Hand-over after the visit. The customer makes automation equipment and sells it from a catalogue to integrators and small metal shops. Its buyers want a floor-standing six-axis robot arm for palletising, machine tending and grinding. The plan is 500 a year.

What it must do:
- Carry 20 kg anywhere within 1,850 mm, measured from the waist axis to the wrist's bending centre. The load's centre may lie 100 mm ahead of the tool face and 80 mm off its axis.
- Travel, from upper arm upright and forearm level: waist ±135°; shoulder 120° forward, 55° back; elbow 65° down, 95° up; roll ±160°; bend ±100°; tool ±320°.
- Turn the first three axes at 100°/s or more and the last three at 240°/s or more.
- Repeat within ±0.1 mm.
- If the control fails at full speed, stretched out and loaded, each of the first three axes must stop without damage to a main link. Small renewable items may be spoiled.
- Restart without a search for position after three months unplugged.

What it must fit:
- Four M20 floor anchors on a 420 mm square; base and connector within 700 mm each way.
- Existing grippers: six M6 screws and two 6 mm pins on a 98 mm circle, with a 31.5 mm centring spigot.
- A separate 220 V control cabinet; 5.6 kW of motors in all.
- Under 260 kg, and movable by fork-lift with tines up to 90 mm wide.

It works indoors in grinding dust and coolant splash: IP54 at the wrist, IP40 elsewhere.

The maker has machining, welding, sheet-metal and paint shops. Around it are foundries, forges, moulders, extruders, gear cutters, heat treaters and the usual trade in drives and bearings.

## Design

## What 20 kg at full stretch asks

The lengths come first. The shoulder stands 225 mm ahead of the waist axis, the upper arm is 660 mm, and the forearm is 960 mm with a 105 mm offset at the elbow. Stretched out: 225 + 660 + √(960² + 105²) = 1,851 mm. The tool face lies 137 mm beyond the wrist centre.

I allow 38 kg for the upper arm, 29 for the elbow, 20 for the forearm and 9 for the wrist. With the load's centre 100 mm ahead of the tool face, the shoulder holds 9.81 × (20×1.86 + 38×0.31 + 29×0.70 + 20×1.34 + 9×1.68) ≈ 1,090 N m. The same sum about the elbow gives 470 N m. About the waist the stretched arm has some 205 kg m².

## Where the motors go

| Choice | Taken | Rejected | Why |
|---|---|---|---|
| Waist | Motor beside the axis, hollow reducer | Motor on the axis | A 130 mm motor fills the middle, so the cables would loop outside through 310° |
| Shoulder | Reducer alone | Spring balancer | Half of 1,090 N m at a 100 mm crank is 5.5 kN, with two more pivots to grease and guard |
| Wrist | Motors in fork and wrist | Motors at the elbow, nested shafts and bevels | Saves under 30 N m of 1,090 at the shoulder, but fills the cable bore and adds gear play |
| Moving links | Cast aluminium | Cast iron | The upper arm casting would go from about 17 to 45 kg and add some 90 N m to a full shoulder |

Without a balancer the shoulder's motor holds 1,090 ÷ 111 ≈ 9.8 N m at full stretch, of its rated 11.5. The 1,078 N m that I give for J2 below is its reducer's rating for running, and standing still does not wear it. J2's brake must hold the same 9.8 N m when the power is off, so its motor is bought with a brake that holds at least 12.

## Six drives against their loads

| Axis | Reduction | Needs, N m | Rated / peak, N m | Top speed |
|---|---|---|---|---|
| J1 waist | 4 × 36.75 | 1,330 at 6.5 rad/s² | 670 / 2,010 | 122°/s |
| J2 shoulder | 111 | 1,090 held | 1,078 / 2,690 | 163°/s |
| J3 elbow | 153 | 470 held | 520 / 1,560 | 136°/s |
| J4 roll | 40/30 × 50 | 54 held | 59 / 177 | 273°/s |
| J5 bend | 30/25 × 80 | 54 held | 63 / 137 | 300°/s |
| J6 tool | 50 | 16 held | 22 / 66 | 375°/s |

J4 and J5 see 20 × 9.81 × √(0.237² + 0.08²) = 49 N m from the load and about 5 from the wrist itself.

J1 to J3 use cycloidal reducers, whose own bearings carry the links. J4 to J6 use strain-wave units with crossed-roller bearings. At rest J4's bearing carries 9.81 × (20×0.98 + 9×0.79 + 20×0.46) ≈ 350 N m, roughly 60% of what a size 32 unit allows. Speeding up adds to this. At full stretch and load J1 puts 20×2.09×0.98 + 9×1.91×0.79 + 20×1.57×0.46 ≈ 69 N m on it, crosswise, for each rad/s²; the same sum from the shoulder's and the elbow's axis gives 61 for J2 and 37 for J3. At the 9.8 rad/s² that J1's motor could give, √(350² + 676²) ≈ 760 N m would pass the 580 or so that the bearing allows. So the controller holds J1 to 6.5 rad/s² and, at full load, J2 to 3.5 and J3 to 6, however the arm stands: with the upper arm upright and the forearm level J3 still gives its 37, and J2 as much. When they speed up together, it lowers them further to stay within the 580.

The J1 pinion's mesh lies 98 mm from the motor's flange. A needle bearing 35 mm from the mesh supports this overhang. Of the 970 N peak tooth force the motor's end then sees 970 × 35 / 63 ≈ 540 N, and the needles carry 970 × 98 / 63 ≈ 1.5 kN.

## Joints that must not slip

The upper arm is held to J2's output by three clusters, each of two M12 and four M8. At 95 and 30 N m their preloads are about 39.6 and 18.8 kN. Friction holds 0.12 × (6×39.6×66 + 12×18.8×86) ≈ 4,200 N m, against a peak of 2,690. Steel plates under the heads keep them from sinking into the aluminium.

The upper arm is a cored box with 11 mm walls. J1's reversals load it hardest where the cable tunnel opens into the end pockets, so the tunnel's ends are rounded R22. I estimate 50 MPa there against a fatigue limit near 55. This has to be tested, and the controller holds J1 to its 6.5 rad/s² with the arm drawn in too. A tenth in hand is too little where a crack drops arm and load: the walls at the tunnel's mouths must be thickened outward, as the conduit needs the room inside, by how much has to be worked out, and J2 bears the added weight. The model that follows has none of the changes I ask for yet; these walls, the J1, J2 and J3 stops and the conduit hold up its release.

## Stopping a runaway

Padded stops stand 1.5° beyond the travel of J1, J2 and J3. A J1 runaway brings ½ × 205 × 2.13² ≈ 465 J. The polyurethane pad that it strikes stands on a mild-steel horn that bends over before a casting yields. By estimate pad and horn together take about 455 J, some 10 J short of that, so there is no margin. The horn must take more, with the motor's rotor and the push of a motor still under power, and the force on post and turret be worked out anew.

J2 brings about 600 J, and its pad takes about 180 J. That covers 55% of top speed at best; above it, metal meets metal and can mark the turret and the lug cast on the upper arm. Its stops need a renewable part that yields, like J1's horn, for the other 420 J, the motor's rotor and push, and the weight of the falling arm; its room and force have to be worked out.

J3 brings ½ × 48 × 2.37² ≈ 135 J to a pad of the same size. That leaves at most some 45 J. Before metal meets metal the pad gives 9 mm at 128 mm radius, or 0.07 rad. Over this the falling forearm adds up to 470 × 0.07 ≈ 33 J and the motor, even at its rated 520 N m, some 36 J, besides its rotor's energy. So J3 needs a yielding part too, whose room and force have to be worked out.

## Materials and processes at 500 a year

| Pieces | Material | Process and what it asks |
|---|---|---|
| Base | Cast iron | Sand cast, milled; cores for the hollow and the fork-lift loops |
| Turret, upper arm, elbow, forearm tube, fork, wrist body | Aluminium A356, T6 | Sand cast and milled; 1.5° general draft, 3 mm stock on most machined faces |
| Wrist covers, J3 motor cap | Aluminium A356 | Sand cast, joint face milled |
| J1 gear and pinion | 16MnCr5 | Turned, hobbed, case-hardened, fits ground |
| Tool flange, trunnion, J6 hub, J1 sleeve | Steel C45 | Turned |
| Adapter rings, J6 mount, gland spacer, driven pulleys | Aluminium 6061-T6 | Turned; pulley grooves milled |
| Stop dog and blocks; stop post | C45; S235 | Milled |
| Stop pads | TPU | Sawn from strip |
| Motor brackets, panels, screw plates, small sheet | S235, C45, DC01 | Laser-cut, bent where needed |
| Bottom cover, elbow side cover | Aluminium 5052-H32 | Laser-cut |
| Cable tube, J4 sleeve; glide sheet | Acetal | Turned; laser-cut |
| Gaskets | NBR | Laser-cut |
| Battery board | FR4 | Etched circuit board |

Motors, reducers, belts, bearings, seals, conduit and connector are bought.

## Wires through five turning joints

A 17 mm bundle enters at the rear connector and lies in a two-turn coil in the base. It then climbs through an acetal tube that turns with the turret inside a fixed steel sleeve. The sleeve keeps the reducer's grease away from the wires.

A 35 mm conduit carries the lines past the shoulder and elbow. Its loops flex at about 71 and 62 mm radius where 122 mm is usual, so it is a wearing part. It holds 220 V wires amid coolant, so its loops must be lengthened to bend at 122 mm, which takes more room beside the arm; whether the lower one still clears J1's stop post as the waist turns has to be checked. The wrist's wires pass through the hollow J4 unit and cross J5 in a spiral. Two lithium cells keep the encoders' turn count.

## Building and servicing it

1. Press the sleeve into the base and fit J1's stop post. Screw reducer and gear to the turret, set the turret down, and screw the reducer to the base from below.
2. Fit the cable tube, the J1 and J2 drives and J2's stops, then the upper arm.
3. Build the elbow on a bench, screw it on, and add J4 ring, tube and fork.
4. Slide the wrist body between the cheeks; add J5 reducer, trunnion and belt, then the J6 drive and tool flange.
5. Pull in the harness and close the covers.

Belts are tensioned in slots behind covers. J1's grease drains through the side of the base with the robot standing. The cells have their own hatch.

## Check against the brief

| Target | Verdict |
|---|---|
| 1,850 mm reach | Met: 1,851 mm |
| 20 kg anywhere in reach | Met at rest: at full stretch J2's motor holds 9.8 of its rated 11.5 N m. Lifting there takes the reducer to about 101% of its rating, within its peak; the mean torque over a working cycle, which sets motor heat and reducer life, is still to be worked out |
| Load offset at the wrist | Met at rest: J4 about 91%, J5 86%, J6 71% of rating |
| Travel | Met at the joints: ±155°; 140°/65°; 75°/110°; ±180°; ±115°; ±360°. Shoulder missed by about 2° on a flat floor: the elbow's 120 mm radius touches down where 435 + 660 × cos θ = 120, at 118° forward. The rest needs a plinth 50 mm high: at 120° the elbow lacks 15 mm, and the fork, 77 mm in radius at the wrist, lacks 77 − (105 + 105 × cos 10° − 960 × sin 10°) ≈ 35 mm, as the forearm then points at least 10° down. The plinth isn't drawn, and the customer has yet to be asked whether buyers can take one |
| Speed | Met by the drives' ratings: lowest 122°/s and 273°/s. To be tested under full load, as the motors then run above their rated speed |
| ±0.1 mm | To be tested |
| Runaway | J1 missed by more than 10 J by estimate, to be tested with the stronger horn; J2 missed above 55% speed, if not sooner; J3 missed by more than 20 J by estimate, to be tested with its yielding part |
| Three months unplugged | Met by calculation: one 2.4 Ah cell ÷ 0.36 mA ≈ 9 months |
| Anchors, base size | Met: 420 mm square; 550 × 594 mm with connector |
| Gripper face | Met in sizes: six M6 threads and two 6 mm pin holes on a 98 mm circle, 31.5 mm recess 5 mm deep. The pins sit midway between screws; their angle and the spigot's length need checking against a gripper's drawing from the customer |
| 220 V, 5.6 kW | Met: 1.2 + 2.4 + 1 + 0.4 + 0.4 + 0.2 kW |
| Under 260 kg | Met: 230 kg |
| Fork-lift | Met for 90 mm tines: openings about 100 × 70 mm, of which the base's corner ribs leave about 55 mm of height free |
| IP54 / IP40 | To be tested |

design.py (build123d, millimetres) builds the pieces and their assembly, and ends with product, the parts list, where each made piece names the folder of its shop programs. Its other words: bodies: what moves as one, the first standing still; joins: how the copies of a body hold; joints: a tree, each at 0 in the pose drawn; couples: gears, screws, belts and cables; order: each copy with the way it comes from, and how far; show: about six seconds of the product at work; stands: false if it is held, hung or bolted down; mounted: what a wall, door or bench holds; yearly: how many are made in a year; spec: the ratings, loads, sizes and flows of such a product; drives: what moves each axis; tools: tool points with their payload; harnesses: wires and cables with their ends, holds and runs, cut to length. Part 1 of 4:

FILE: design.py
"""Six-axis industrial robot: 20 kg payload, 1850 mm reach. x is forward, y is the robot's left."""
import math
from functools import cache
from typing import NamedTuple

from build123d import *


WAYS = {"+X": (1, 0, 0), "-X": (-1, 0, 0), "+Y": (0, 1, 0), "-Y": (0, -1, 0), "+Z": (0, 0, 1), "-Z": (0, 0, -1)}
UP = (Align.CENTER, Align.CENTER, Align.MIN)
DOWN = (Align.CENTER, Align.CENTER, Align.MAX)
FLIP = Rot(180, 0, 0)


def on(way, x=0, y=0, z=0, turn=0):
    """A place whose z looks that way, turned about it."""
    return Plane((x, y, z), (0, 1, 0) if "X" in way else (1, 0, 0), WAYS[way]).location * Rot(0, 0, turn)


def polar(radius, angle):
    return radius * math.cos(math.radians(angle)), radius * math.sin(math.radians(angle))


def ring(circle, count, start=0):
    return tuple(polar(circle / 2, start + 360 * k / count) for k in range(count))


def grid(across, high):
    return tuple((i * across / 2, j * high / 2) for i, j in ((1, 1), (-1, 1), (-1, -1), (1, -1)))


def pair(apart):
    return (-apart / 2, 0), (apart / 2, 0)


class Screws(NamedTuple):
    """A set of screws. The seat lies where the threads begin, and looks toward the heads."""
    name: str
    seat: Location
    points: tuple
    d: int
    length: int
    grip: float
    sink: float = 0  # depth of the counterbores
    through: float = 0  # thickness of the tapped wall, where the holes pass through it
    standard: str = "ISO4762"


class Reamed(NamedTuple):
    """A set of reamed holes. The seat looks out of the metal."""
    name: str
    seat: Location
    points: tuple
    d: int
    depth: float
    through: bool = False


class Bore(NamedTuple):
    """A round cut that stands on its seat."""
    name: str
    seat: Location
    d: float
    height: float
    cored: float = 0  # diameter that is open already
    mouth: float = 0  # height of the chamfered mouth of a fit


class Flat(NamedTuple):
    """A milled flat: all that stands on this rectangle is cut away."""
    name: str
    seat: Location
    length: float
    width: float
    height: float
    corner: float = 10
    root: float = 0  # radius between floor and walls


class Servo(NamedTuple):
    frame: int
    pilot: int
    pilot_high: int
    circle: int
    screw: int
    flange: int
    shaft: int
    shaft_long: int
    key: int
    key_span: tuple  # from the flange face
    ends: tuple  # of stator, brake and encoder, behind the flange face
    sockets: tuple  # power, encoder, behind the flange face
    square_tail: bool = False
    tail_sockets: bool = False  # both sockets lie side by side on the encoder and look along the shaft


class Cycloidal(NamedTuple):
    rim: int
    flange: int
    circle: int
    count: int
    screw: int
    body: int
    depth: int
    face: int
    output: int
    inner: tuple  # radius and thread of each cluster's two large screws
    outer: tuple  # radius and thread of its four small ones
    sleeve: int  # of the input gear


class StrainWave(NamedTuple):
    rim: int
    flange: int
    circle: int
    screw: int
    body: int
    depth: float
    face: int
    output: int
    output_circle: int
    bore: int
    shaft: int
    end: float  # of the input, below the seat
    hub: int
    hub_circle: float
    hub_screw: int


class Belt(NamedTuple):
    teeth: int
    width: int
    driver: int
    driven: int
    centres: float


# Screws
PITCH = {3: 0.5, 4: 0.7, 5: 0.8, 6: 1, 8: 1.25, 10: 1.5, 12: 1.75}
CLEAR = {3: 3.4, 4: 4.5, 5: 5.5, 6: 6.6, 8: 9, 10: 11, 12: 13.5}
HEAD = {3: 5.5, 4: 7, 5: 8.5, 6: 10, 8: 13, 10: 16, 12: 18}
SINK = {3: 6.5, 4: 8, 5: 10, 6: 11, 8: 14.5, 10: 17.5, 12: 20}
BUTTON = {3: (5.7, 1.65, 2), 4: (7.6, 2.2, 2.5), 5: (9.5, 2.75, 3)}
HEX_KEY = {3: 2.5, 4: 3, 5: 4, 6: 5, 8: 6, 10: 8, 12: 10}
PLUG_PITCH = {"DIN908": 1, "DIN906": 1.5}
DRILL_POINT = 140

# Fits, edges and casting
PLAY, WIDE_PLAY = 0.04, 0.09  # come off the small and the large pilots
LEAD_IN = 0.5
DRAFT = 1.5
STOCK = 3
THIN_SHEET, PANEL_SHEET, THICK_SHEET = 1.52, 3.04, 4.76
O_CORD, O_GROOVE_WIDE, O_GROOVE_DEEP = 2.5, 3.4, 1.9
WASHER_SIZE = (6.2, 10, 1)  # DIN 7603
HARD_WASHER, EARTH_WASHER, EARTH_LUG = (10.5, 20, 2), (5.3, 10, 0.6), 0.8  # ISO 7089 of 300 HV; DIN 6798, pressed flat; a ring terminal's thickness
SLOT_WASHER = (6.4, 12, 1.6)  # ISO 7089
REAM_STOCK, REAM_RUN_OUT = 0.2, 1.5
DOWEL_FIT, DOWEL_OVER = 0.02, 0.008  # an m6 pin is pressed into a hole reamed under size, and slips into one reamed over size
SEAL_LEAD = (1.75, 5)  # the 20 degree cone that opens a lip seal, DIN 3760
ZERO_SLOT, ZERO_DEEP = 6, 4  # J2, J3 and J5 are mastered by a gauge key that enters a slot in both links, J1 by a gauge pin

# Axes
SHOULDER_X, SHOULDER_Z = 225, 435
UPPER_ARM = 660
ELBOW_OFFSET = 105
FOREARM = 960
TOOL_FACE = 137
ELBOW_Z = SHOULDER_Z + UPPER_ARM
WRIST_X, WRIST_Z = SHOULDER_X + FOREARM, ELBOW_Z + ELBOW_OFFSET
TRAVEL = ((-155, 155), (-65, 140), (-110, 75), (-180, 180), (-115, 115), (-360, 360))

# Motors, reducers and belts
SERVO_130 = Servo(130, 110, 5, 145, 8, 14, 22, 55, 6, (9, 33), (110, 175, 205), (85, 188))
SERVO_130_SQUARE = SERVO_130._replace(ends=(133, 176, 206), square_tail=True)
SERVO_80 = Servo(80, 70, 3, 90, 6, 9, 19, 35, 6, (7, 32), (112, 152, 180), (60, 85))
SERVO_60 = Servo(60, 50, 3, 70, 5, 7, 14, 30, 5, (10, 29), (84, 113, 135), (52, 72))
SERVO_60_SHORT = SERVO_60._replace(ends=(72, 90, 105), sockets=(44, 61))
SERVO_60_TAIL = SERVO_60._replace(sockets=(133, 133), tail_sockets=True)
CYCLOIDAL_110 = Cycloidal(244, 22, 226, 12, 10, 208, 20, 50, 192, (66, 12), (86, 8), 45)
CYCLOIDAL_80 = Cycloidal(222, 13, 205, 16, 8, 190, 18, 42, 168, (53, 10), (71, 8), 40)
CLUSTER_INNER, CLUSTER_OUTER = (-11, 11), (-21, -7, 7, 21)
STRAIN_32 = StrainWave(147, 11, 132, 5, 115, 32.5, 25, 97, 72, 36, 44, 39.5, 54, 45, 4)
STRAIN_25 = StrainWave(115, 9, 102, 4, 90, 27.5, 21, 76, 57, 29, 35, 33.5, 42, 35.5, 3)
OUTPUT_PROUD, OUTPUT_PILOT = 4, 3
J4_BELT = Belt(70, 9, 30, 40, 87.14)
J5_BELT = Belt(85, 8, 25, 30, 143.7)
BELT_PITCH, BELT_BACK, BELT_LAND = 5, 1.17, 0.57  # HTD 5M
GROOVE_DEEP, GROOVE_ROOT, GROOVE_TIP, GROOVE_FLARE = 2.16, 1.6, 0.48, 7  # HTD 5M pulley: depth, root and tip radius, degrees a flank
PULLEY_HUB, PULLEY_FLANGE, PULLEY_EDGE, BELT_FLOAT = 8, 1.5, 0.3, 1
J1_REDUCTION, J2_RATIO, J3_RATIO, J4_RATIO, J5_RATIO, J6_RATIO = 36.75, 111, 153, 50, 80, 50

# Base
PLATE, PLATE_CORNER, FOOT_HIGH, PLATE_TOP, FOOT_INNER = 546, 80, 15, 35, 162
ANCHOR_SQUARE, ANCHOR_HOLE, FIXTURE_HOLES, FIXTURE_HOLE = 420, 22, grid(480, 260), 8
DRUM_R, BASE_TOP = 152, 147
DRUM_ROOM_R, DECK_UNDER, PLATE_POCKET, POCKET_TURNS = 136, 121, 11, (0, 90, 270)
LOOP_LONG, LOOP_OUT, LOOP_TOP, LOOP_WALL = 152, 275, 125, 16
BOX_BACK, BOX_WIDE = -278, 152
TUNNEL_WIDE, TUNNEL_TOP = 116, 131
RIB_THICK, RIB_TOP, RIB_OUT = 18, 112, 245
PANEL_SIZE, PANEL_Z, PANEL_SPLIT = (146, 118), 85, 76.5  # connector panel below, battery hatch above
CONNECTOR_Z, CONNECTOR_CUT, CONNECTOR_HOLES = 52, (82, 35), (103, 32)  # heavy-duty housing, size 16B
BOARD_SIZE, BOARD_HOLES, BOARD_THICK, BOARD_SPACER = (52, 34), (44, 26), 1.6, 5
CELL_D, CELL_LONG, CELL_PAD, CELL_BED = 14.5, 50, (28, 44, 2), 1.35
BOTTOM_COVER_D, GLIDE_THICK = 300, 1
SPLIT_GAP, SPLIT_SEAL = 2, (140, 3, 4)  # a foam strip is squeezed between panel and hatch

# Waist
WAIST_RIM, WAIST_HIGH, WAIST_PILOT = 266, 62, 3
WAIST_OUTPUT, WAIST_BORE, WAIST_INPUT = 200, 56, 86
SLEEVE_D, SLEEVE_BORE, SLEEVE_LONG, SLEEVE_PRESS = 50, 44, 132, 0.07
CABLE_TUBE_D, CABLE_TUBE_BORE, CABLE_TUBE_LONG = 42, 30, 184  # it hangs from the turret through the sleeve
CABLE_TUBE_FLANGE, CABLE_TUBE_PLAY = (64, 50, 3), 0.2  # diameter, width across its flats, thickness
EXIT_WIDE, EXIT_HIGH, EXIT_ANGLE = 20, 44, -25  # the slot by which the wires leave the tube
COIL_ARM_LONG, COIL_ARM_ENDS = 80, (25, 12)
SUMP_D, SUMP_DEEP, GREASE_CIRCLE, GREASE_WAY = 110, 3, 100, 8  # grease passes down through the reducer into a sump in the base's deck
DRAIN_ANGLE, DRAIN_Z, DRAIN_R, DRAIN_LONG = 140, 132, 149.5, 104  # a drilling leads it out between two output screws
MODULE, PINION_TEETH, GEAR_TEETH, GEAR_WIDE, BACKLASH = 1.5, 25, 100, 16, 0.06
J1_MOTOR_X = -MODULE * (PINION_TEETH + GEAR_TEETH) / 2

# Turret, from its lower face on the waist axis
TURRET_Z = BASE_TOP - 2 * WAIST_PILOT + WAIST_HIGH
TURRET_R, TURRET_THICK = 165, 46
NOSE_X, NOSE_Y = 202, (-82, 52)
CHEEK_R, CHEEK_SEAT, CHEEK_LEFT, CHEEK_BACK, CHEEK_KNEE = 138, -80, 4, -24, 148
J2_HIGH = SHOULDER_Z - TURRET_Z
CHEEK_RIB = (120, 136)
CHEEK_FOOT_R, CHEEK_FOOT_Y, CHEEK_FOOT_TOP, CHEEK_TOE_R = 40, 29, 80, 30  # the cheek's left face and its toe blend into the flange
J2_MOTOR_Y, J1_MOTOR_Z, PEDESTAL_R = 2, 115, 60
GEAR_ROOM_R, GEAR_ROOM_TOP, GEAR_Z, BOSS_TOP = 82, 35, 9, 54
PINION_WAY_R, GEAR_SEAL_RADII = 27, (89, 33)  # one O-ring runs round gear room and pinion, inside the screws
PINION_BEARING, BEARING_DROP, BEARING_SHOULDER = (45, 52, 12), 69, 48  # drawn-cup needle bearing HK 4512; its shoulder lies so far under the motor's flange
WAIST_BUNDLE, WAIST_CLAMP_SIZE, WAIST_CLAMP_HOLES = 17, (96, 54, 12), 84
CABLE_BAY_X, CABLE_BAY_Y, CHEEK_POCKET = 70, -66, 48
LOW_GLAND_X, LOW_GLAND_Z, SPACER_LONG = 12, 105, 66
GLAND_D, GLAND_FLANGE, GLAND_CIRCLE, GLAND_LONG, GLAND_WAY = 72, 7, 60, 38, 42
CONDUIT_D, CONDUIT_BORE = 35, 26
ARM_BUNDLE, GLAND_INSERT = 13, 10

# Upper arm, from the shoulder axis on the robot's middle plane
HUB_R, HEAD_R, FLANK_R = 131, 104, 3700
ARM_INNER, ARM_PARTING, ARM_EDGE = -149, -156, 22
ARM_BOW = ((-140, -191), (315, -243), (775, -183))  # height and y of the outer face
HUB_END, HEAD_END = -98, -111
ARM_WALL = 11
ARM_TUNNEL, ARM_TUNNEL_R = (60, UPPER_ARM - 50), 22  # the cored tunnel runs out round into both pockets, as the waist's reversing torque passes its mouths
POCKET_R, POCKET_FLOOR, POCKET_BOSS = (116, 89), (-153, -155), (-162, -168)
BRACKET_Z, BRACKET_Y, BRACKET_SIZE, BRACKET_HOLES = (178, 502), -254, (78, 36), 54
CLAMP_Z, CLAMP_HEADS_Y, CLAMP_HOLES = (132, 549), (-234, -224), 56
CLAMP_Y, CLAMP_SIZE, CLAMP_THREAD = -213, (72, 20, 39), 15

# Stops. The faces that meet lie in one plane at contact; tenons, a pocket and dowels take the blow, and the screws only hold down
OVERRUN = 1.5  # degrees from the end of an axis's travel to its pad
PAD_SIZE, PAD_HOLES, PAD_GRIP = (44, 24, 15), 20, 3.5  # the screw heads lie 9 under the struck face
BLOCK_R, BLOCK_THICK, BLOCK_HIGH, BLOCK_ANGLE, BLOCK_HOLES = 148, 26, 46, 20, ((0, -10), (0, 10))  # a sector of a ring
TENON_WIDE, TENON_HIGH, TENON_PLAY, TENON_WALL = 44, 7, 0.1, 12
HEEL_WIDE, HEEL_HIGH = 20, 12  # J2's blocks are struck on one flank only: a deep heel under that flank has the whole seat behind it
HEEL_RELIEF = 0.3  # the heel stays off its slot's floor, so that the block bears on its two shoulders alone
HEEL_SLOT = HEEL_HIGH + HEEL_RELIEF
BLOCK_GRIP, SEAT_THICK, SEAT_BEHIND = 36, 28, (46, 26)
FRONT_BLOCK_ANGLE, J3_PAD_R, J3_BLOCK_Y = -11, 128, -145
LUG_R, LUG_Y, LUG_BACK_ANGLE = (136, 166), (-136, -85), -108  # cast on the upper arm
DOG_R, DOG_SIZE, DOG_PLATE = 182, (26, 30, 30), (76, 4)
DOG_SUNK, DOG_CORNER = 18, 3
POST_X, POST_HIGH, POST_FOOT, POST_ANGLE = (-232, -200, -157), 50, 8, TRAVEL[0][1] + OVERRUN
HORN_THICK, HORN_ROOT, POST_WEB = 12, 2.3, 14  # each pad stands on a horn of mild steel, which bends over in a crash before a casting yields

# Elbow housing, from the elbow axis on the middle plane
ELBOW_R, ELBOW_HALF, ELBOW_FRONT, ELBOW_BACK, ELBOW_TOP, ELBOW_CHIN, ELBOW_CROWN = 120, 95, 187, -25, 241, 6, 38
ELBOW_WALL, ELBOW_RIM, ELBOW_LEFT, ELBOW_FLOOR, J3_SEAT = 9, 22, 93, -35, -88
J3_DRUM_R, J3_DRUM_TOP, J3_DRUM_FILLET = (113, 121), -59, 5  # its wide foot carries the side wall round the recess for the reducer's rim
ELBOW_LUG_R, ELBOW_LUG_ANGLES, ELBOW_LUG_Y = (113, 142), (15, 44), -132
HIGH_GLAND_X, HIGH_GLAND_Y, HIGH_GLAND_Z = 46, -98, 186
J4_SEAT, J4_BOSS_R = 207, 91
BLISTER_R, BLISTER_Z, BLISTER_HIGH = 38, 185, 8
J4_MOTOR_X, J4_MOTOR_Y = 141, 30
J4_MOTOR_Z = ELBOW_OFFSET + math.sqrt(J4_BELT.centres ** 2 - J4_MOTOR_Y ** 2)
J4_BRACKET_X, J4_BRACKET_Z, J4_BRACKET_Y, J4_BRACKET_BEND = 78, (134, 219), 62, 6
HATCH_SIZE, HATCH_Z, HATCH_COVER = (136, 92), 178, (172, 107)
CAP_R, CAP_HIGH, HOOD_WIDE, HOOD_HIGH = 112, 28, 102, 76
SIDE_COVER_TOP, CAP_WALL, CAP_HOLES = 206, 5, ring(208, 6, 55)

# Forearm
RING_D, RING_LONG, RING_GAP, RING_WEB, RING_PILOT = 180, 63, 2, 14, 130
TUBE_X = SHOULDER_X + J4_SEAT + RING_GAP + RING_LONG
TUBE_LONG, TUBE_ROOT_R, TUBE_WIDE_R, TUBE_NECK_R, TUBE_FLANGE = 361, 88, 71, 48, 13
TUBE_WALL, TUBE_PILOT, SPIGOT = 8, 92, 4
COLLAR_R, SCALLOP_D, MARK_SIZE = 65, (19, 13), (13, 19)
LINER_D, LINER_BORE, LINER_LONG = 34, 30, 98

# Fork and wrist, from the wrist centre
FORK_BACK = TUBE_X + TUBE_LONG - WRIST_X
CHEEK_LONG, RIGHT_OVAL, LEFT_OVAL, OVAL_RIM = 211, (77, 65), (72, 60), 12
RIGHT_FACE, RIGHT_INNER, LEFT_INNER, LEFT_FACE, CROTCH = -89.2, -66, 84, 142.2, -100
ROOT_ROWS = ((-312, -61, 61, 60), (-280, -60, 59, 55), (-245, -72, 66, 52), (-205, -96, 92, 52), (-155, -108, 126, 55), (-84, -110, 140, 58))  # x, y from, y to, half height
ROOT_ROOM_ROWS = ((-308, -44, 44, 43), (-280, -50, 49, 45), (-245, -62, 56, 44), (-205, -84, 80, 44), (-155, -96, 96, 47), (-109, -96, 98, 49))
RIGHT_FLOOR, LEFT_FLOOR, J5_SEAT, J5_MOTOR_Y = -75, 95, 92, 116
TIE_BAR = (-235, 8.5, 8)  # x, y, diameter
HAND_HOLE, HAND_HOLE_WIDE = (-245, -150), 62  # in the right cheek, over the tie and the J5 motor's sockets
LOOP_Y, TIE_FOOT_Y, TIE_LEG_Z = -86, -42, 10.5  # the loop across J5, and the bracket that holds its end on the wrist
COVER_THICK, COVER_DISH = 10, 6
PULLEY_RELIEF = 6.5
GASKET, GASKET_GAP = 1, 0.8
WRIST_R, WRIST_NOSE_R, WRIST_RIGHT, WRIST_LEFT, WRIST_FRONT, WRIST_FLANGE = 74, 61, -63, 62, 83, 15
WRIST_BACK, WRIST_WALL, WRIST_BOSS_R, WRIST_BORE, MOUNT_SEAT, J6_MOTOR_X, J6_SEAT = -68, 9, 52, 74, 68, 53, 100
J5_RING_D, J5_RING_THICK, J5_ZERO_R, J6_MARK_R = 146, 15, 68, 64
BEARING_SIZE, BEARING_BOND, TRUNNION_SEAT, TRUNNION_D = (60, 78, 10), 0.04, -73, 80
TRUNNION_PLAY, BEARING_FLOAT = 0.3, 0.5  # trunnion and bearing settle free of strain before they are clamped and bonded
FLANGE_D, FLANGE_LONG, FLANGE_THICK, FLANGE_RECESS = 122, 53, 16, (31.5, 5)
TOOL_CIRCLE, PLUG_SINK = 98, (16, 3.5)

# Where the links and the units lie
BASE = Location()
TURRET = Pos(0, 0, TURRET_Z)
ARM = Pos(SHOULDER_X, 0, SHOULDER_Z)
ELBOW = Pos(SHOULDER_X, 0, ELBOW_Z)
TUBE = on("+X", TUBE_X, 0, WRIST_Z)
WRIST = Pos(WRIST_X, 0, WRIST_Z)

PANEL = on("-X", BOX_BACK, 0, PANEL_Z, 180)
CONNECTOR = PANEL * Pos(0, CONNECTOR_Z - PANEL_Z, THICK_SHEET)
BOARD = on("+X", BOX_BACK + BOARD_SPACER, -28, 108)
BATTERY_CLAMP = on("+X", BOX_BACK, 28, 103, -90)
GLIDE_SHEET = on("-Z", 0, 0, FOOT_HIGH - 2)
BOTTOM_COVER = GLIDE_SHEET * Pos(0, 0, GLIDE_THICK)
PANEL_SEAL = PANEL * Pos(0, PANEL_SPLIT - PANEL_Z + (SPLIT_SEAL[1] - SPLIT_GAP) / 2)
STOP_POST = Pos(POST_X[1], 0, BASE_TOP)
J1_UNIT = Pos(0, 0, BASE_TOP - WAIST_PILOT)
J1_SLEEVE = Pos(0, 0, DECK_UNDER)
WAIST_CLAMP = TURRET * on("+Z", 0, 0, BOSS_TOP, 90)
CABLE_TUBE = TURRET * Pos(0, 0, BOSS_TOP - CABLE_TUBE_FLANGE[2])
COIL_ARM = CABLE_TUBE * on("-Z", 0, 0, -CABLE_TUBE_LONG, -90)
J1_GEAR = TURRET * on("+Z", 0, 0, GEAR_Z, 180 / GEAR_TEETH)
J1_MOTOR = TURRET * on("-Z", J1_MOTOR_X, 0, J1_MOTOR_Z)
PINION_BEARING_AT = J1_MOTOR * Pos(0, 0, BEARING_DROP) * FLIP
J2_UNIT = ARM * on("-Y", 0, CHEEK_SEAT, 0, -90)
J2_MOTOR = ARM * on("-Y", 0, J2_MOTOR_Y, 0, -90)
J3_UNIT = ELBOW * on("-Y", 0, J3_SEAT, 0, 90)
J3_MOTOR = ELBOW * on("-Y", 0, ELBOW_FLOOR, 0, 180)
J4_UNIT = ELBOW * on("+X", J4_SEAT, 0, ELBOW_OFFSET)
J4_MOTOR = ELBOW * on("+X", J4_MOTOR_X, J4_MOTOR_Y, J4_MOTOR_Z)
J4_BRACKET = ELBOW * Pos(J4_MOTOR_X + THICK_SHEET, ELBOW_FLOOR, J4_BRACKET_Z[0])
J4_PULLEY = J4_UNIT * Pos(0, 0, -STRAIN_32.end) * FLIP
J4_RING = J4_UNIT * Pos(0, 0, STRAIN_32.face)
J4_LINER = J4_RING * Pos(0, 0, RING_WEB)
J5_UNIT = WRIST * on("-Y", 0, J5_SEAT + STRAIN_25.flange, 0)
J5_MOTOR = WRIST * on("+Y", -J5_BELT.centres, J5_MOTOR_Y, 0, -90)
J5_PLATE = WRIST * on("+Y", -J5_BELT.centres, J5_MOTOR_Y, 0)
J5_PULLEY = J5_UNIT * Pos(0, 0, -STRAIN_25.end) * FLIP
J5_RING = WRIST * on("+Y", 0, WRIST_LEFT, 0)
TRUNNION = WRIST * on("-Y", 0, TRUNNION_SEAT, 0)
J5_BEARING = WRIST * on("+Y", 0, WRIST_RIGHT, 0)
TIE_BRACKET = WRIST * on("-Y", 0, TIE_FOOT_Y, TIE_LEG_Z)
J6_UNIT = WRIST * on("+X", J6_SEAT)
J6_MOTOR = WRIST * on("+X", J6_MOTOR_X, 0, 0, -90)
J6_MOUNT = WRIST * on("+X", MOUNT_SEAT)
J6_HUB = J6_UNIT * Pos(0, 0, -STRAIN_25.end)
FLANGE = J6_UNIT * Pos(0, 0, STRAIN_25.face)
STOP_DOG = TURRET * on("-Z", DOG_R, 0, DOG_SUNK)
SPACER = TURRET * on("-Y", LOW_GLAND_X, CHEEK_SEAT, LOW_GLAND_Z)
GLANDS = (SPACER * Pos(0, 0, SPACER_LONG), ELBOW * on("-Y", HIGH_GLAND_X, HIGH_GLAND_Y, HIGH_GLAND_Z))
CLAMPS = tuple(ARM * on("+Y", 0, CLAMP_Y, z) for z in CLAMP_Z)
BRACKETS = tuple(ARM * on("-Y", 0, BRACKET_Y, z) for z in BRACKET_Z)
FLANKS = {side: Pos(0, side * BLOCK_R * math.tan(math.radians(BLOCK_ANGLE / 2))) * Rot(0, 0, side * BLOCK_ANGLE / 2) for side in (1, -1)}
BEHIND_PAD = Pos(0, -PAD_SIZE[2]) * FLANKS[1].inverse()  # from a pad's face to its block
ELBOW_STOP = Rot(0, 0, ELBOW_LUG_ANGLES[0] - TRAVEL[2][1] - OVERRUN) * Pos(J3_PAD_R, 0) * BEHIND_PAD
BLOCKS = (ARM * on("-Y", 0, CHEEK_SEAT, 0, FRONT_BLOCK_ANGLE) * Pos(BLOCK_R, 0),
          ARM * on("-Y", 0, CHEEK_SEAT, 0, LUG_BACK_ANGLE - TRAVEL[1][1] - OVERRUN) * Pos(BLOCK_R, 0) * BEHIND_PAD,
          ELBOW * on("-Y", 0, J3_BLOCK_Y) * ELBOW_STOP * FLIP,
          ELBOW * on("-Y", 0, -ELBOW_HALF - 1, 0, TRAVEL[2][0] - OVERRUN) * ELBOW_STOP * FLANKS[-1] * BEHIND_PAD)  # the last meets the third's bare flank
LUG_FRONT = Rot(0, 0, FRONT_BLOCK_ANGLE - BLOCK_ANGLE / 2 + TRAVEL[1][0] - OVERRUN) * Pos(0, -PAD_SIZE[2])
POST_FLANK = DOG_SIZE[1] / 2 + PAD_SIZE[2]
PADS = (*(Rot(0, 0, side * POST_ANGLE) * on(way, DOG_R, side * POST_FLANK, BASE_TOP + POST_HIGH - PAD_SIZE[1] / 2) for side, way in ((1, "-Y"), (-1, "+Y"))),
        *(block * FLANKS[side] * on("+Y" if side > 0 else "-Y", 0, 0, BLOCK_HIGH / 2, 90) for block, side in zip(BLOCKS, (1, 1, -1, 1))),
        ARM * on("-Y", 0, sum(LUG_Y) / 2) * LUG_FRONT * Rot(-DRAFT, 0, 0) * on("+Y", BLOCK_R + 1, 0, -3, 90))
ZERO_MARKS = (ELBOW * on("-Y", J4_SEAT - 9, -ELBOW_HALF - 1, ELBOW_OFFSET), ELBOW * on("-Y", J4_SEAT + 9, 1 - RING_D / 2, ELBOW_OFFSET, 180),
              WRIST * Pos(WRIST_FRONT - 7, 0, J6_MARK_R))
J2_ZERO, J3_ZERO = ARM * on("-Y", turn=125), ELBOW * on("-Y", turn=90)  # where the zero slots lie
HATCH = ELBOW * on("-X", ELBOW_BACK, 0, HATCH_Z, 180)
SIDE_COVER = ELBOW * on("+Y", 0, ELBOW_LEFT, 0)
MOTOR_CAP = SIDE_COVER * Pos(0, 0, THICK_SHEET)
RIGHT_COVER = WRIST * on("-Y", 0, RIGHT_FACE - GASKET_GAP, 0)
LEFT_COVER = WRIST * on("+Y", 0, LEFT_FACE + GASKET_GAP, 0)

# Cable clips: bundle, band width, screw
BASE_CLIP, MOTOR_CLIP, WRIST_CLIP, LOOP_CLIP = (WAIST_BUNDLE, 15, 6), (11, 12, 5), (8, 12, 5), (6, 12, 5)
BASE_CLIP_AT = on("-Z", -102, -26, 56, 145)
COIL_CLIP_AT = COIL_ARM * on("-Z", -COIL_ARM_LONG)
TURRET_CLIP_AT = TURRET * on("+Y", 86, J2_MOTOR_Y, 125)
ELBOW_CLIP_AT = ELBOW * on("+Y", 88, ELBOW_FLOOR + 20, ELBOW_OFFSET, 90)
FORK_CLIP_AT = WRIST * on("-Y", -138, RIGHT_FLOOR, -20, 90)


def clip_reach(clip):
    return clip[0] / 2 + 7


def clusters(unit, row):
    radius, angles = ((unit.inner[0], CLUSTER_INNER), (unit.outer[0], CLUSTER_OUTER))[row]
    return tuple(polar(radius, third + angle) for third in (0, 120, 240) for angle in angles)


def oval_screws(oval):
    front, back = (r - OVAL_RIM / 2 for r in oval)
    return (front, 0), (0, front), (-CHEEK_LONG, back), (-CHEEK_LONG - back, 0), (-CHEEK_LONG, -back), (0, -front)


def motor_screws(name, place, servo, length, through=0):
    return Screws(name, place * FLIP, ring(servo.circle, 4, 45), servo.screw, length, servo.flange, through=through)


# Screwed joints, from the base out. Cap screws are class 12.9; all but those of covers and the earth screws go in with thread locker, plugs with sealant.
# The reducers' screws take 30, 55 and 95 N m (M8, M10, M12), on steel plates or washers wherever the head would bear on an aluminium casting
BOTTOM_SCREWS = Screws("Bottom cover screw", GLIDE_SHEET, ring(286, 6, 30), 5, 16, GLIDE_THICK + THICK_SHEET, standard="ISO7380")
PANEL_SCREWS = Screws("Panel screw", PANEL * Pos(0, -33), grid(132, 30), 5, 12, THICK_SHEET)
BATTERY_HATCH_SCREWS = Screws("Battery hatch screw", PANEL * Pos(0, 25), grid(132, 46), 5, 12, THICK_SHEET)
CONNECTOR_SCREWS = Screws("Connector screw", CONNECTOR, grid(*CONNECTOR_HOLES), 4, 10, 5.5, through=THICK_SHEET)
BOARD_SCREWS = Screws("Board screw", BOARD * Pos(0, 0, -BOARD_SPACER), grid(*BOARD_HOLES), 3, 10, BOARD_SPACER + BOARD_THICK, through=THICK_SHEET)
BATTERY_SCREWS = Screws("Battery clamp screw", BATTERY_CLAMP, pair(44), 3, 5, 0.91, through=THICK_SHEET)
EARTH_SCREWS = (Screws("Earth screw", on("-X", -235, -45, 84), ((0, 0),), 5, 10, EARTH_WASHER[2] + EARTH_LUG),  # on bare metal
                Screws("Elbow earth screw", ELBOW * on("+Y", 34, ELBOW_FLOOR, 54), pair(22), 5, 10, EARTH_WASHER[2] + EARTH_LUG))
POST_SCREWS = Screws("Stop post screw", STOP_POST * Pos(-17, 0), ((0, -44), (0, 0), (0, 44)), 8, 20, POST_FOOT, through=BASE_TOP - TUNNEL_TOP)
J1_OUTPUT_SCREWS = Screws("J1 output screw", J1_UNIT * FLIP, ring(150, 9), 12, 40, BASE_TOP - WAIST_PILOT - DECK_UNDER)
J1_CASE_SCREWS = Screws("J1 case screw", J1_UNIT * Pos(0, 0, WAIST_HIGH), tuple(polar(118, angle) for angle in (*range(15, 136, 15), *range(225, 301, 15))), 10, 55, 36, 10)
COIL_ARM_SCREWS = Screws("Coil arm screw", COIL_ARM, ring((CABLE_TUBE_D + CABLE_TUBE_BORE) / 2, 3, 150 - EXIT_ANGLE), 3, 16, THICK_SHEET, standard="ISO7380")
GEAR_SCREWS = Screws("Centre gear screw", J1_GEAR * Pos(0, 0, 2), ring(71, 6), 5, 20, GEAR_WIDE - 2)
PINION_SCREW = Screws("J1 pinion screw", J1_MOTOR * Pos(0, 0, SERVO_130.shaft_long), ((0, 0),), 6, 60, 46 + WASHER_SIZE[2])
J1_MOTOR_SCREWS = motor_screws("J1 motor screw", J1_MOTOR, SERVO_130, 30, 22)
DOG_SCREWS = Screws("Stop dog screw", STOP_DOG * Rot(0, 0, 90), pair(52), 10, 25, 9, 14)
J2_CASE_SCREWS = Screws("J2 case screw", J2_UNIT, ring(CYCLOIDAL_110.circle, CYCLOIDAL_110.count), 10, 40, CYCLOIDAL_110.flange)
J2_GEAR_SCREW = Screws("J2 input screw", J2_MOTOR * Pos(0, 0, SERVO_130.shaft_long), ((0, 0),), 6, 80, 66 + WASHER_SIZE[2])
J2_MOTOR_SCREWS = motor_screws("J2 motor screw", J2_MOTOR, SERVO_130, 25)
J2_FACE, J3_FACE = J2_UNIT * Pos(0, 0, CYCLOIDAL_110.face), J3_UNIT * Pos(0, 0, CYCLOIDAL_80.face)
J2_INNER_SCREWS = Screws("J2 inner screw", J2_FACE, clusters(CYCLOIDAL_110, 0), 12, 40, 21 + PANEL_SHEET)
J2_OUTER_SCREWS = Screws("J2 outer screw", J2_FACE, clusters(CYCLOIDAL_110, 1), 8, 35, J2_INNER_SCREWS.grip)
J3_INNER_SCREWS = Screws("J3 inner screw", J3_FACE, clusters(CYCLOIDAL_80, 0), 10, 40, 23 + PANEL_SHEET)
J3_OUTER_SCREWS = Screws("J3 outer screw", J3_FACE, clusters(CYCLOIDAL_80, 1), 8, 35, J3_INNER_SCREWS.grip)
CLUSTER_SEATS, CLUSTER_CORNER = ((44, 84), (38, 68)), 16
CLUSTER_PLATES = tuple(tuple(screws.seat * Rot(0, 0, third) * Pos(reach, 0, screws.grip - PANEL_SHEET) for third in (0, 120, 240))
                       for screws, reach in ((J2_INNER_SCREWS, 74), (J3_INNER_SCREWS, 61)))
SPACER_SCREWS = Screws("Spacer screw", SPACER * FLIP, ring(GLAND_CIRCLE, 4, 45), 5, 20, 12, 5)
GLAND_SCREWS = (Screws("Lower gland screw", GLANDS[0], ring(GLAND_CIRCLE, 4), 4, 10, 3),
                Screws("Upper gland screw", GLANDS[1], ring(GLAND_CIRCLE, 4), 4, 10, 3))
BLOCK_SCREWS = (*(Screws(f"{name} block screw", place, BLOCK_HOLES[:1], 10, 60, BLOCK_GRIP, 11, SEAT_THICK) for name, place in zip(("Front", "Top"), BLOCKS)),
                *(Screws(f"{name} block screw", place * Pos(0, 0, -TENON_HIGH), BLOCK_HOLES, 10, 60, BLOCK_GRIP + TENON_HIGH, 11, through)
                  for name, place, through in zip(("Elbow", "Rear"), BLOCKS[2:], (19, 0))))
HEEL_SCREWS = tuple(Screws(f"{name} heel screw", place * Pos(0, 0, -HEEL_SLOT), BLOCK_HOLES[1:], 10, 65, BLOCK_GRIP + HEEL_SLOT, 11, SEAT_THICK - HEEL_SLOT)
                    for name, place in zip(("Front", "Top"), BLOCKS))
PAD_SCREWS = tuple(Screws(f"{name} pad screw", place, pair(PAD_HOLES), 4, 12 if name == "Lug" else 8, PAD_GRIP, standard="ISO7380")
                   for name, place in zip(("Left", "Right", "Front", "Top", "Elbow", "Rear", "Lug"), PADS))
BRACKET_SCREWS = tuple(Screws(f"{name} bracket screw", place, pair(BRACKET_HOLES), 5, 12, PANEL_SHEET, standard="ISO7380")
                       for name, place in zip(("Lower", "Upper"), BRACKETS))
CLAMP_SCREWS = tuple(Screws(f"{name} clamp screw", place * FLIP, pair(CLAMP_HOLES), 5, length, CLAMP_Y - y, 8)
                     for name, place, y, length in zip(("Lower", "Upper"), CLAMPS, CLAMP_HEADS_Y, (60, 50)))
J3_CASE_SCREWS = Screws("J3 case screw", J3_UNIT, ring(CYCLOIDAL_80.circle, CYCLOIDAL_80.count), 8, 30, CYCLOIDAL_80.flange)
J3_GEAR_SCREW = Screws("J3 input screw", J3_MOTOR * Pos(0, 0, SERVO_80.shaft_long), ((0, 0),), 6, 60, 48 + WASHER_SIZE[2])
J3_MOTOR_SCREWS = motor_screws("J3 motor screw", J3_MOTOR, SERVO_80, 20)
J4_CASE_SCREWS = Screws("J4 case screw", J4_UNIT, ring(STRAIN_32.circle, 12), 5, 20, STRAIN_32.flange)
J4_OUTPUT_SCREWS = Screws("J4 output screw", J4_RING, ring(STRAIN_32.output_circle, 12), 5, 20, RING_WEB)
J4_PULLEY_SCREWS = Screws("J4 pulley screw", J4_PULLEY, ring(STRAIN_32.hub_circle, 6), 4, 16, 11.5)
J4_MOTOR_SCREWS = motor_screws("J4 motor screw", J4_MOTOR, SERVO_60, 12, THICK_SHEET)
J4_BRACKET_SCREWS = Screws("J4 bracket screw", ELBOW * on("+Y", 114, ELBOW_FLOOR, 146), pair(16), 6, 20, THICK_SHEET + SLOT_WASHER[2], through=16)  # ahead of the motor's plugs
LINER_SCREWS = Screws("J4 sleeve screw", J4_LINER, ring(53, 3), 4, 10, 4, through=RING_WEB)
HATCH_SCREWS = Screws("Rear cover screw", HATCH * Pos(0, -8), grid(154, 68), 4, 8, THIN_SHEET, standard="ISO7380")
SIDE_SCREWS = Screws("Side cover screw", SIDE_COVER, ((-12, -194), (80, -195), (171, -195), (174, -105), (173, -20)), 4, 12, THICK_SHEET, standard="ISO7380")
CAP_SCREWS = (Screws("Long cap screw", SIDE_COVER, CAP_HOLES[:4], 4, 30, 20 + THICK_SHEET, CAP_HIGH - 20),
              Screws("Short cap screw", MOTOR_CAP, CAP_HOLES[4:], 4, 25, 20, CAP_HIGH - 20, THICK_SHEET))
MARK_SCREWS = tuple(Screws(f"{name} mark screw", place, ((-1, -5.5), (-1, 5.5)), 3, 6, THIN_SHEET) for name, place in zip(("Elbow", "Ring"), ZERO_MARKS))
WRIST_MARK_SCREWS = MARK_SCREWS[0]._replace(name="Wrist mark screw", seat=ZERO_MARKS[2], through=J6_MARK_R - STRAIN_25.rim / 2)
TUBE_SCREWS = Screws("Forearm screw", TUBE, tuple(polar(80, quarter + angle) for quarter in (0, 90, 180, 270) for angle in (30, 60)), 8, 45, 31)
FORK_SCREWS = Screws("Fork screw", TUBE * Pos(0, 0, TUBE_LONG) * FLIP, tuple(polar(57, quarter + angle) for quarter in (0, 90, 180, 270) for angle in (30, 60)), 6, 25, TUBE_FLANGE)
J5_CASE_SCREWS = Screws("J5 case screw", WRIST * on("+Y", 0, J5_SEAT, 0), ring(STRAIN_25.circle, 12), 4, 16, STRAIN_25.flange, through=J5_SEAT - LEFT_INNER)
J5_OUTPUT_SCREWS = Screws("J5 output screw", J5_UNIT * Pos(0, 0, STRAIN_25.face), ring(STRAIN_25.output_circle, 12), 4, 16, 10)
J5_RING_SCREWS = Screws("J5 ring screw", J5_RING, ring(132, 12, 15)[1:-1], 5, 20, J5_RING_THICK - 2.5, 3.5)
J5_PULLEY_SCREWS = Screws("J5 pulley screw", J5_PULLEY, ring(STRAIN_25.hub_circle, 6), 3, 16, 10.5, standard="ISO7380")
J5_MOTOR_SCREWS = motor_screws("J5 motor screw", J5_MOTOR, SERVO_60, 12, THICK_SHEET)
J5_PLATE_SCREWS = Screws("J5 plate screw", J5_PLATE, grid(36, 82), 5, 12, THICK_SHEET)
TRUNNION_SCREWS = Screws("Trunnion screw", TRUNNION, ring(91, 6, 30), 4, 10, 4, through=RIGHT_INNER - TRUNNION_SEAT, standard="ISO7380")
TIE_SCREWS = Screws("Tie bracket screw", TIE_BRACKET, ((-8.5, 21), (8.5, 21)), 3, 8, THIN_SHEET, through=9)
RIGHT_COVER_SCREWS = Screws("Right cover screw", RIGHT_COVER * Pos(0, 0, -GASKET_GAP), oval_screws(RIGHT_OVAL), 4, 12, 5 + GASKET_GAP, COVER_THICK - 5)
LEFT_COVER_SCREWS = Screws("Left cover screw", LEFT_COVER * Pos(0, 0, -GASKET_GAP), oval_screws(LEFT_OVAL), 4, 12, 5 + GASKET_GAP, COVER_THICK - 5)
J6_CASE_SCREWS = Screws("J6 case screw", J6_MOUNT, ring(STRAIN_25.circle, 12), 4, 50, J6_SEAT - MOUNT_SEAT + STRAIN_25.flange)
J6_HUB_SCREWS = Screws("J6 hub screw", J6_UNIT * Pos(0, 0, -STRAIN_25.end) * FLIP, ring(STRAIN_25.hub_circle, 6), 3, 8, 4)
J6_MOTOR_SCREWS = motor_screws("J6 motor screw", J6_MOTOR, SERVO_60_SHORT, 20, 18)
FLANGE_SCREWS = Screws("Flange screw", FLANGE, tuple(polar(STRAIN_25.output_circle / 2, side + angle) for side in (0, 180) for angle in (-30, 0, 30)), 4, 16, 10.5, 6)
TOOL_THREADS = Screws("Tool thread", FLANGE * Pos(0, 0, FLANGE_THICK), ring(TOOL_CIRCLE, 6, 30), 6, 8, 0)

# Dowels and the waist's gauge holes; the second of a pair lies in the piece that is put on
POST_DOWELS = tuple(Reamed("post dowel", STOP_POST * Pos(20, 0) * turn, ((0, -18), (0, 18)), 10 + over, depth, through)
                    for turn, over, depth, through in ((BASE, -DOWEL_FIT, 10, False), (FLIP, DOWEL_FIT, POST_WEB, True)))
TUBE_DOWEL, FORK_DOWEL = (tuple(Reamed("dowel", TUBE * Pos(r, 0, z) * turn, ((0, 0),), 6 + over, depth) for turn, over, depth in ((BASE, -DOWEL_FIT, 8), (FLIP, DOWEL_FIT, 9)))
                          for r, z in ((77, 0), (55, TUBE_LONG)))  # they clock the wrist to the J4 zero mark
GUIDE_APART, GUIDE_PROUD = 30, 4  # two dowels in one slot keep the J4 motor parallel to the reducer while the belt is tensioned
GUIDE_DOWELS = Reamed("guide dowel", ELBOW * on("+Y", 89, ELBOW_FLOOR, 160, 90), pair(GUIDE_APART), 6 - DOWEL_FIT, 10)
J1_ZERO = (Reamed("zero hole", Pos(0, 140, BASE_TOP), ((0, 0),), 8, 12), Reamed("zero hole", TURRET * on("-Z", 0, 140), ((0, 0),), 8, TURRET_THICK, True))
TOOL_DOWELS = Reamed("tool dowel", TOOL_THREADS.seat, ring(TOOL_CIRCLE, 2, 60), 6, 8)

# Grease plugs
PLUG = dict(d=10, length=8, grip=0, standard="DIN908")
WAIST_PLUGS = Screws("J1 grease plug", TURRET * Pos(0, 0, TURRET_THICK - 3), ((56, 40), (-5, 66)), through=TURRET_THICK - 3 - GEAR_ROOM_TOP, **PLUG)  # filler and vent
DRAIN_PLUG = Screws("J1 drain plug", Rot(0, 0, DRAIN_ANGLE) * on("+X", DRAIN_R, 0, DRAIN_Z), ((0, 0),), 12, 10, 0, standard="DIN906")
CHEEK_PLUG = Screws("J2 filler plug", ARM * on("+Y", 0, J2_MOTOR_Y, 77), ((0, 0),), through=27, **PLUG)
ARM_PLUGS = (Screws("J2 grease plug", J2_FACE * Pos(0, 0, 28), ((0, 0),), through=21, **PLUG),
             Screws("J3 grease plug", J3_FACE * Pos(0, 0, 31), ((0, 0),), through=24, **PLUG))
ELBOW_PLUG = Screws("J3 filler plug", ELBOW * on("+Y", 52, ELBOW_FLOOR, 0), ((0, 0),), through=21, **PLUG)
FLANGE_PLUG = Screws("Flange plug", FLANGE * Pos(0, 0, FLANGE_THICK - FLANGE_RECESS[1] - PLUG_SINK[1]), ((0, 0),), through=9 - PLUG_SINK[1], **PLUG)  # its head lies under the floor of the recess

# Seals
SLEEVE_SEAL, INPUT_SEAL, ELBOW_SEAL = (50, 72, 8), (45, 62, 8), (40, 62, 7)
SEAL_PRESS, END_GAP = 0.2, 0.1  # oversize of a lip seal; gap under a reducer's pilot, so that its flange bears
SLEEVE_SEAL_AT = TURRET * on("-Z", 0, 0, GEAR_ROOM_TOP + 10)
INPUT_SEALS_AT = (J1_MOTOR * Pos(0, 0, 39), J2_MOTOR * Pos(0, 0, 14))
ELBOW_SEAL_AT = J3_MOTOR * Pos(0, 0, 9)
WAIST_O_RING = (TURRET * on("-Z", 0, 0, WAIST_PILOT), 190)
SHOULDER_O_RING = (J2_UNIT * Pos(0, 0, -CYCLOIDAL_110.depth - END_GAP), 195)
ELBOW_O_RING = (J3_UNIT * Pos(0, 0, -CYCLOIDAL_80.depth - END_GAP), 175)
MOTOR_O_RINGS = ((J1_MOTOR * FLIP, 117), (J2_MOTOR * FLIP, 117))
OUTPUT_O_RINGS = ((J1_UNIT, 117), (J2_FACE * FLIP, 70), (J3_FACE * FLIP, 70))
WAIST_PLUG_SEATS = tuple(Bore("plug seat", Pos(x, y, TURRET_THICK - 3), 22, 4) for x, y in WAIST_PLUGS.points)
WASHER_SEATS = tuple(Bore("washer seat", spot, HARD_WASHER[1] + 1.5, J1_CASE_SCREWS.sink + STOCK + 1) for spot in
                     (TURRET.inverse() * J1_CASE_SCREWS.seat * Pos(x, y, J1_CASE_SCREWS.grip - HARD_WASHER[2]) for x, y in J1_CASE_SCREWS.points))
CLIPS = (("Base", BASE_CLIP_AT, BASE_CLIP), ("Turret", TURRET_CLIP_AT, MOTOR_CLIP), ("Elbow", ELBOW_CLIP_AT, WRIST_CLIP), ("Fork", FORK_CLIP_AT, LOOP_CLIP),
         ("Coil", COIL_CLIP_AT, BASE_CLIP))
CLIP_SCREWS = tuple(Screws(f"{name} clip screw", place, ((clip_reach(clip), 0),), clip[2], length, 2, through=through)
                    for (name, place, clip), length, through in zip(CLIPS, (12, 12, 12, 12, 8), (0, 0, 0, 10, THICK_SHEET)))
WAIST_CLAMP_SCREWS = Screws("Waist clamp screw", WAIST_CLAMP, pair(WAIST_CLAMP_HOLES), 5, 20, WAIST_CLAMP_SIZE[2])


# Features that many pieces share

def pitch(screws):
    return PLUG_PITCH.get(screws.standard, PITCH[screws.d])


def tap_drill(screws):
    return round(screws.d - pitch(screws) + 0.01, 1)

def thread_depth(screws):
    return screws.through or math.ceil(screws.length - screws.grip + 1.5 * pitch(screws) + 0.2)


def drill_depth(screws):
    return thread_depth(screws) + math.ceil(2 * pitch(screws))


def ream_drill(holes):
    return round(holes.d) - REAM_STOCK


def spots(screws, frame=BASE, up=0):
    """Each screw's place as seen from a piece's frame."""
    return [frame.inverse() * screws.seat * Pos(x, y, up) for x, y in screws.points]


def broken(profile, size=LEAD_IN, where=lambda r, z: r):
    """A turned profile, listed anticlockwise, with its square outer corners chamfered."""
    out = []
    for before, corner, after in zip(profile[-1:] + profile[:-1], profile, profile[1:] + profile[:1]):
        a, b = Vector(corner) - Vector(before), Vector(after) - Vector(corner)
        if size and where(*corner) and a.normalized().cross(b.normalized()).Z > 0.999 and min(a.length, b.length) > 2.4 * size:
            out += [tuple(Vector(corner) + way.normalized() * size)[:2] for way in (-a, b)]
        else:
            out.append(corner)
    return out


def turned(profile, size=LEAD_IN):
    """The round body of a profile of (radius, height) points."""
    with BuildPart() as body:
        with BuildSketch(Plane.XZ):
            Polygon(*broken(list(profile), size), align=None)
        revolve(axis=Axis.Z)
    return body.part


def cut(body, *places):
    with Locations(*places):
        add(body, mode=Mode.SUBTRACT)


def tap(frame, *sets):
    """Tapped holes, the blind ones with their drilled ends."""
    for screws in sets:
        r, core, depth, drilled = screws.d / 2, tap_drill(screws) / 2, thread_depth(screws), drill_depth(screws)
        point = drilled + core / math.tan(math.radians(DRILL_POINT / 2))
        end = [(0, -depth - 1.5), (r, -depth - 1.5)] if screws.through else [(0, -point), (core, -drilled), (core, -depth), (r, -depth)]
        cut(turned([*end, (r, 0), (0, 0)], 0), *spots(screws, frame))


def clear(frame, *sets):
    """Clearance holes, with their counterbores."""
    for screws in sets:
        r, wide, top = CLEAR[screws.d] / 2, SINK[screws.d] / 2, screws.grip + screws.sink
        head = [(wide, screws.grip), (wide, top)] if screws.sink else []
        cut(turned([(0, 0), (r, 0), (r, screws.grip), *head, (0, top)], 0), *spots(screws, frame))


def ream(frame, *sets):
    """Reamed holes, the blind ones with their drilled ends."""
    for holes in sets:
        r, core, drilled = holes.d / 2, ream_drill(holes) / 2, holes.depth + REAM_RUN_OUT
        point = drilled + core / math.tan(math.radians(DRILL_POINT / 2))
        end = [(0, -drilled), (r, -drilled)] if holes.through else [(0, -point), (core, -drilled), (core, -holes.depth), (r, -holes.depth)]
        cut(turned([*end, (r, 0), (0, 0)], 0), *spots(holes, frame))


def drill(*ways):
    """Passages that end in a twist drill's point."""
    for way in ways:
        cut(turned([(0, 0), (way.d / 2, 0), (way.d / 2, way.height), (0, way.height + 0.3 * way.d)], 0), way.seat)


def zero_slot(seat, length, height=ZERO_DEEP):
    return Flat("zero slot", seat, length, ZERO_SLOT, height, 2.5)


def tenon_slot(block):
    return Flat("slot for the stop block", block * Pos(0, 0, -TENON_HIGH), BLOCK_THICK + 14, TENON_WIDE + TENON_PLAY, TENON_HIGH, 6.5)


def heel_slot(block):
    return Flat("slot for the stop block's heel", block * Pos(0, HEEL_WIDE / 2, -HEEL_SLOT), BLOCK_THICK + 14, HEEL_WIDE + TENON_PLAY, HEEL_SLOT, 6.5)


def stop_seat(inner, outer, corner=6, behind=TENON_WIDE / 2 + TENON_WALL):
    """The outline of the cast seat under a stop block, with a wall on each side of its tenon."""
    return oblong(-inner, outer, -behind, TENON_WIDE / 2 + TENON_WALL, corner)


def machine(*cuts):
    """Bores and flats of a casting."""
    for feature in cuts:
        if isinstance(feature, Flat):
            with BuildPart() as tool:
                with BuildSketch():
                    RectangleRounded(feature.length, feature.width, feature.corner)
                extrude(amount=feature.height)
                if feature.root:
                    fillet(level(tool.edges(), "Z", 0), feature.root)
            cut(tool.part, feature.seat)
        else:
            r, mouth = feature.d / 2, feature.mouth
            wall = [(r, mouth - LEAD_IN), (r + LEAD_IN, mouth), (0, mouth)] if mouth else [(r, feature.height), (0, feature.height)]
            cut(turned([(0, 0), (r, 0), *wall], 0), feature.seat)


def spigot(d):
    """The radius of the pilot that enters a bore."""
    return (d - (PLAY if d < 100 else WIDE_PLAY)) / 2


def fit(name, seat, d, depth, cored=0):
    return Bore(name, seat, d, depth, cored, depth)


def o_groove(frame, *rings):
    for seat, bore in rings:
        inner, outer = ((bore + O_CORD + side * O_GROOVE_WIDE) / 2 for side in (-1, 1))
        cut(turned([(inner, -O_GROOVE_DEEP), (outer, -O_GROOVE_DEEP), (outer, 0), (inner, 0)], 0), frame.inverse() * seat)


def raised(sketch, place, height, draft=DRAFT):
    """A sketch that rises from a place, with draft."""
    faces = [face if face.normal_at().Z > 0 else -face for face in sketch.faces()]
    return Compound([Solid.extrude_taper(face, Vector(0, 0, height), draft) if draft else Solid.extrude(face, Vector(0, 0, height)) for face in faces]).moved(place)


def drawn(sketch, place, above, below, draft=DRAFT):
    """A sketch on a parting plane, drafted both ways."""
    with BuildPart() as body:
        add(raised(sketch, Location(), above, draft))
        add(raised(sketch, Location(), below, draft).mirror(Plane.XY))
    return body.part.moved(place)


def disc(radius, x=0, y=0):
    with BuildSketch() as shape:
        with Locations((x, y)):
            Circle(radius)
    return shape.sketch


def oblong(x0, x1, y0, y1, corner=0):
    with BuildSketch() as shape:
        with Locations(((x0 + x1) / 2, (y0 + y1) / 2)):
            RectangleRounded(x1 - x0, y1 - y0, corner) if corner else Rectangle(x1 - x0, y1 - y0)
    return shape.sketch


def oval(radii, inset=0, long=CHEEK_LONG):
    front, back = (r - inset for r in radii)
    lean = math.degrees(math.asin((front - back) / long))
    (x1, y1), (x2, y2) = polar(front, 90 + lean), polar(back, 90 + lean)
    with BuildSketch() as outline:
        with BuildLine():
            ThreePointArc((x1, -y1), (front, 0), (x1, y1))
            Line((x1, y1), (x2 - long, y2))
            ThreePointArc((x2 - long, y2), (-long - back, 0), (x2 - long, -y2))
            Line((x2 - long, -y2), (x1, -y1))
        make_face()
    return outline.sketch


def touch(point, centre, radius, side):
    """Where a line from a point touches a circle."""
    dx, dy = point[0] - centre[0], point[1] - centre[1]
    x, y = polar(radius, math.degrees(math.atan2(dy, dx) + side * math.acos(radius / math.hypot(dx, dy))))
    return centre[0] + x, centre[1] + y


def cast_on(boss, radius):
    """A boss or rib, with a fillet where it meets the casting."""
    add(boss)
    fillet(edges(Select.NEW), radius)


def level(edges, axis, value):
    """The edges that lie wholly at one x, y or z."""
    k = "XYZ".index(axis)
    return [e for e in edges if all(abs(tuple(e @ t)[k] - value) < 0.01 for t in (0, 0.3, 0.6, 1))]


# Base

BASE_CLIP_BOSS = BASE_CLIP_AT * Pos(12, 0)
SUMP_FLOOR = BASE_TOP - WAIST_PILOT - SUMP_DEEP
SLEEVE_SEAT = SUMP_FLOOR - DECK_UNDER
BASE_TOP_CUTS = (Bore("drum top", Pos(0, 0, BASE_TOP), 2 * DRUM_R + 4, STOCK + 1, 40),
                 Flat("box top", Pos(-205, 0, BASE_TOP), 170, 170, STOCK + 1),
                 fit("J1 pilot", J1_UNIT, WAIST_OUTPUT, WAIST_PILOT, 40),
                 Bore("grease sump", Pos(0, 0, SUMP_FLOOR), SUMP_D, SUMP_DEEP, 40),
                 fit("sleeve bore", Pos(0, 0, DECK_UNDER - 4), SLEEVE_D, SLEEVE_SEAT + 4, 40))
SUMP_OUTLET = Bore("outlet of the sump", Pos(*polar(GREASE_CIRCLE / 2, DRAIN_ANGLE), SUMP_FLOOR) * FLIP, GREASE_WAY, SUMP_FLOOR - DRAIN_Z)
DRAIN_WAY = Bore("drain", DRAIN_PLUG.seat * FLIP, tap_drill(DRAIN_PLUG), DRAIN_LONG)
BASE_FEET_CUTS = tuple(Flat("foot", on("-Z", x, y), 126, 146, STOCK + 1) for x, y in grid(438, 438))
BASE_UNDER_CUTS = (Bore("cover seat", GLIDE_SHEET, BOTTOM_COVER_D + 12, STOCK + 1, 2 * DRUM_ROOM_R - 4),
                   Bore("screw seat", on("-Z", 0, 0, DECK_UNDER), 176, STOCK + 1, 40),
                   Flat("clip seat", BASE_CLIP_BOSS, 30, 24, STOCK + 1, 7))
BASE_BACK_CUTS = (Flat("panel face", on("-X", BOX_BACK, 0, 82), 170, 150, STOCK + 4),)
EARTH_SEAT = Bore("earth seat", EARTH_SCREWS[0].seat, 20, STOCK + 1)


def plate_pocket():
    return oblong(FOOT_INNER, PLATE / 2 - 20, 12 - FOOT_INNER, FOOT_INNER - 12, 15)


def base_rib():
    with BuildPart() as rib:
        with BuildSketch(Plane.XZ):
            with BuildLine():
                Polyline((RIB_OUT, PLATE_TOP + 4), (RIB_OUT + 3, PLATE_TOP - 2), (DRUM_R - 10, PLATE_TOP - 2), (DRUM_R - 10, RIB_TOP), (DRUM_R + 4, RIB_TOP))
                RadiusArc((DRUM_R + 4, RIB_TOP), (RIB_OUT, PLATE_TOP + 4), -130)
            make_face()
        extrude(amount=RIB_THICK, both=True)
        add(raised(oblong(100, 300, -RIB_THICK / 2, RIB_THICK / 2), Pos(0, 0, FOOT_HIGH), RIB_TOP), mode=Mode.INTERSECT)
    return rib.part


def rounded_block(sketch, low, high, edge):
    with BuildPart() as block:
        add(raised(sketch, Pos(0, 0, low), high - low))
        fillet(level(block.edges(), "Z", high), edge)
    return block.part


@cache
def base_skin():
    plate = oblong(-PLATE / 2, PLATE / 2, -PLATE / 2, PLATE / 2, PLATE_CORNER)
    with BuildSketch() as feet:
        add(plate)
        Rectangle(2 * FOOT_INNER, PLATE + 2, mode=Mode.SUBTRACT)
        Rectangle(PLATE + 2, 2 * FOOT_INNER, mode=Mode.SUBTRACT)
    with BuildPart() as skin:
        add(rounded_block(plate, FOOT_HIGH, PLATE_TOP, 3))
        cast_on(rounded_block(disc(DRUM_R), FOOT_HIGH, BASE_TOP + STOCK, 8), 8)
        cast_on(rounded_block(oblong(-LOOP_LONG / 2, LOOP_LONG / 2, -LOOP_OUT, LOOP_OUT, 11), FOOT_HIGH, LOOP_TOP, 7), 5)
        add(rounded_block(oblong(BOX_BACK - STOCK - 3, -100, -BOX_WIDE / 2 - 1, BOX_WIDE / 2 + 1, 8), FOOT_HIGH, BASE_TOP + STOCK, 4))
        add(raised(feet.sketch, on("-Z", 0, 0, FOOT_HIGH), FOOT_HIGH + STOCK))
        add(raised(disc(BOTTOM_COVER_D / 2 + 2), on("-Z", 0, 0, FOOT_HIGH), 2 + STOCK))
        with PolarLocations(0, 4, 45):
            add(base_rib())
    return skin.part
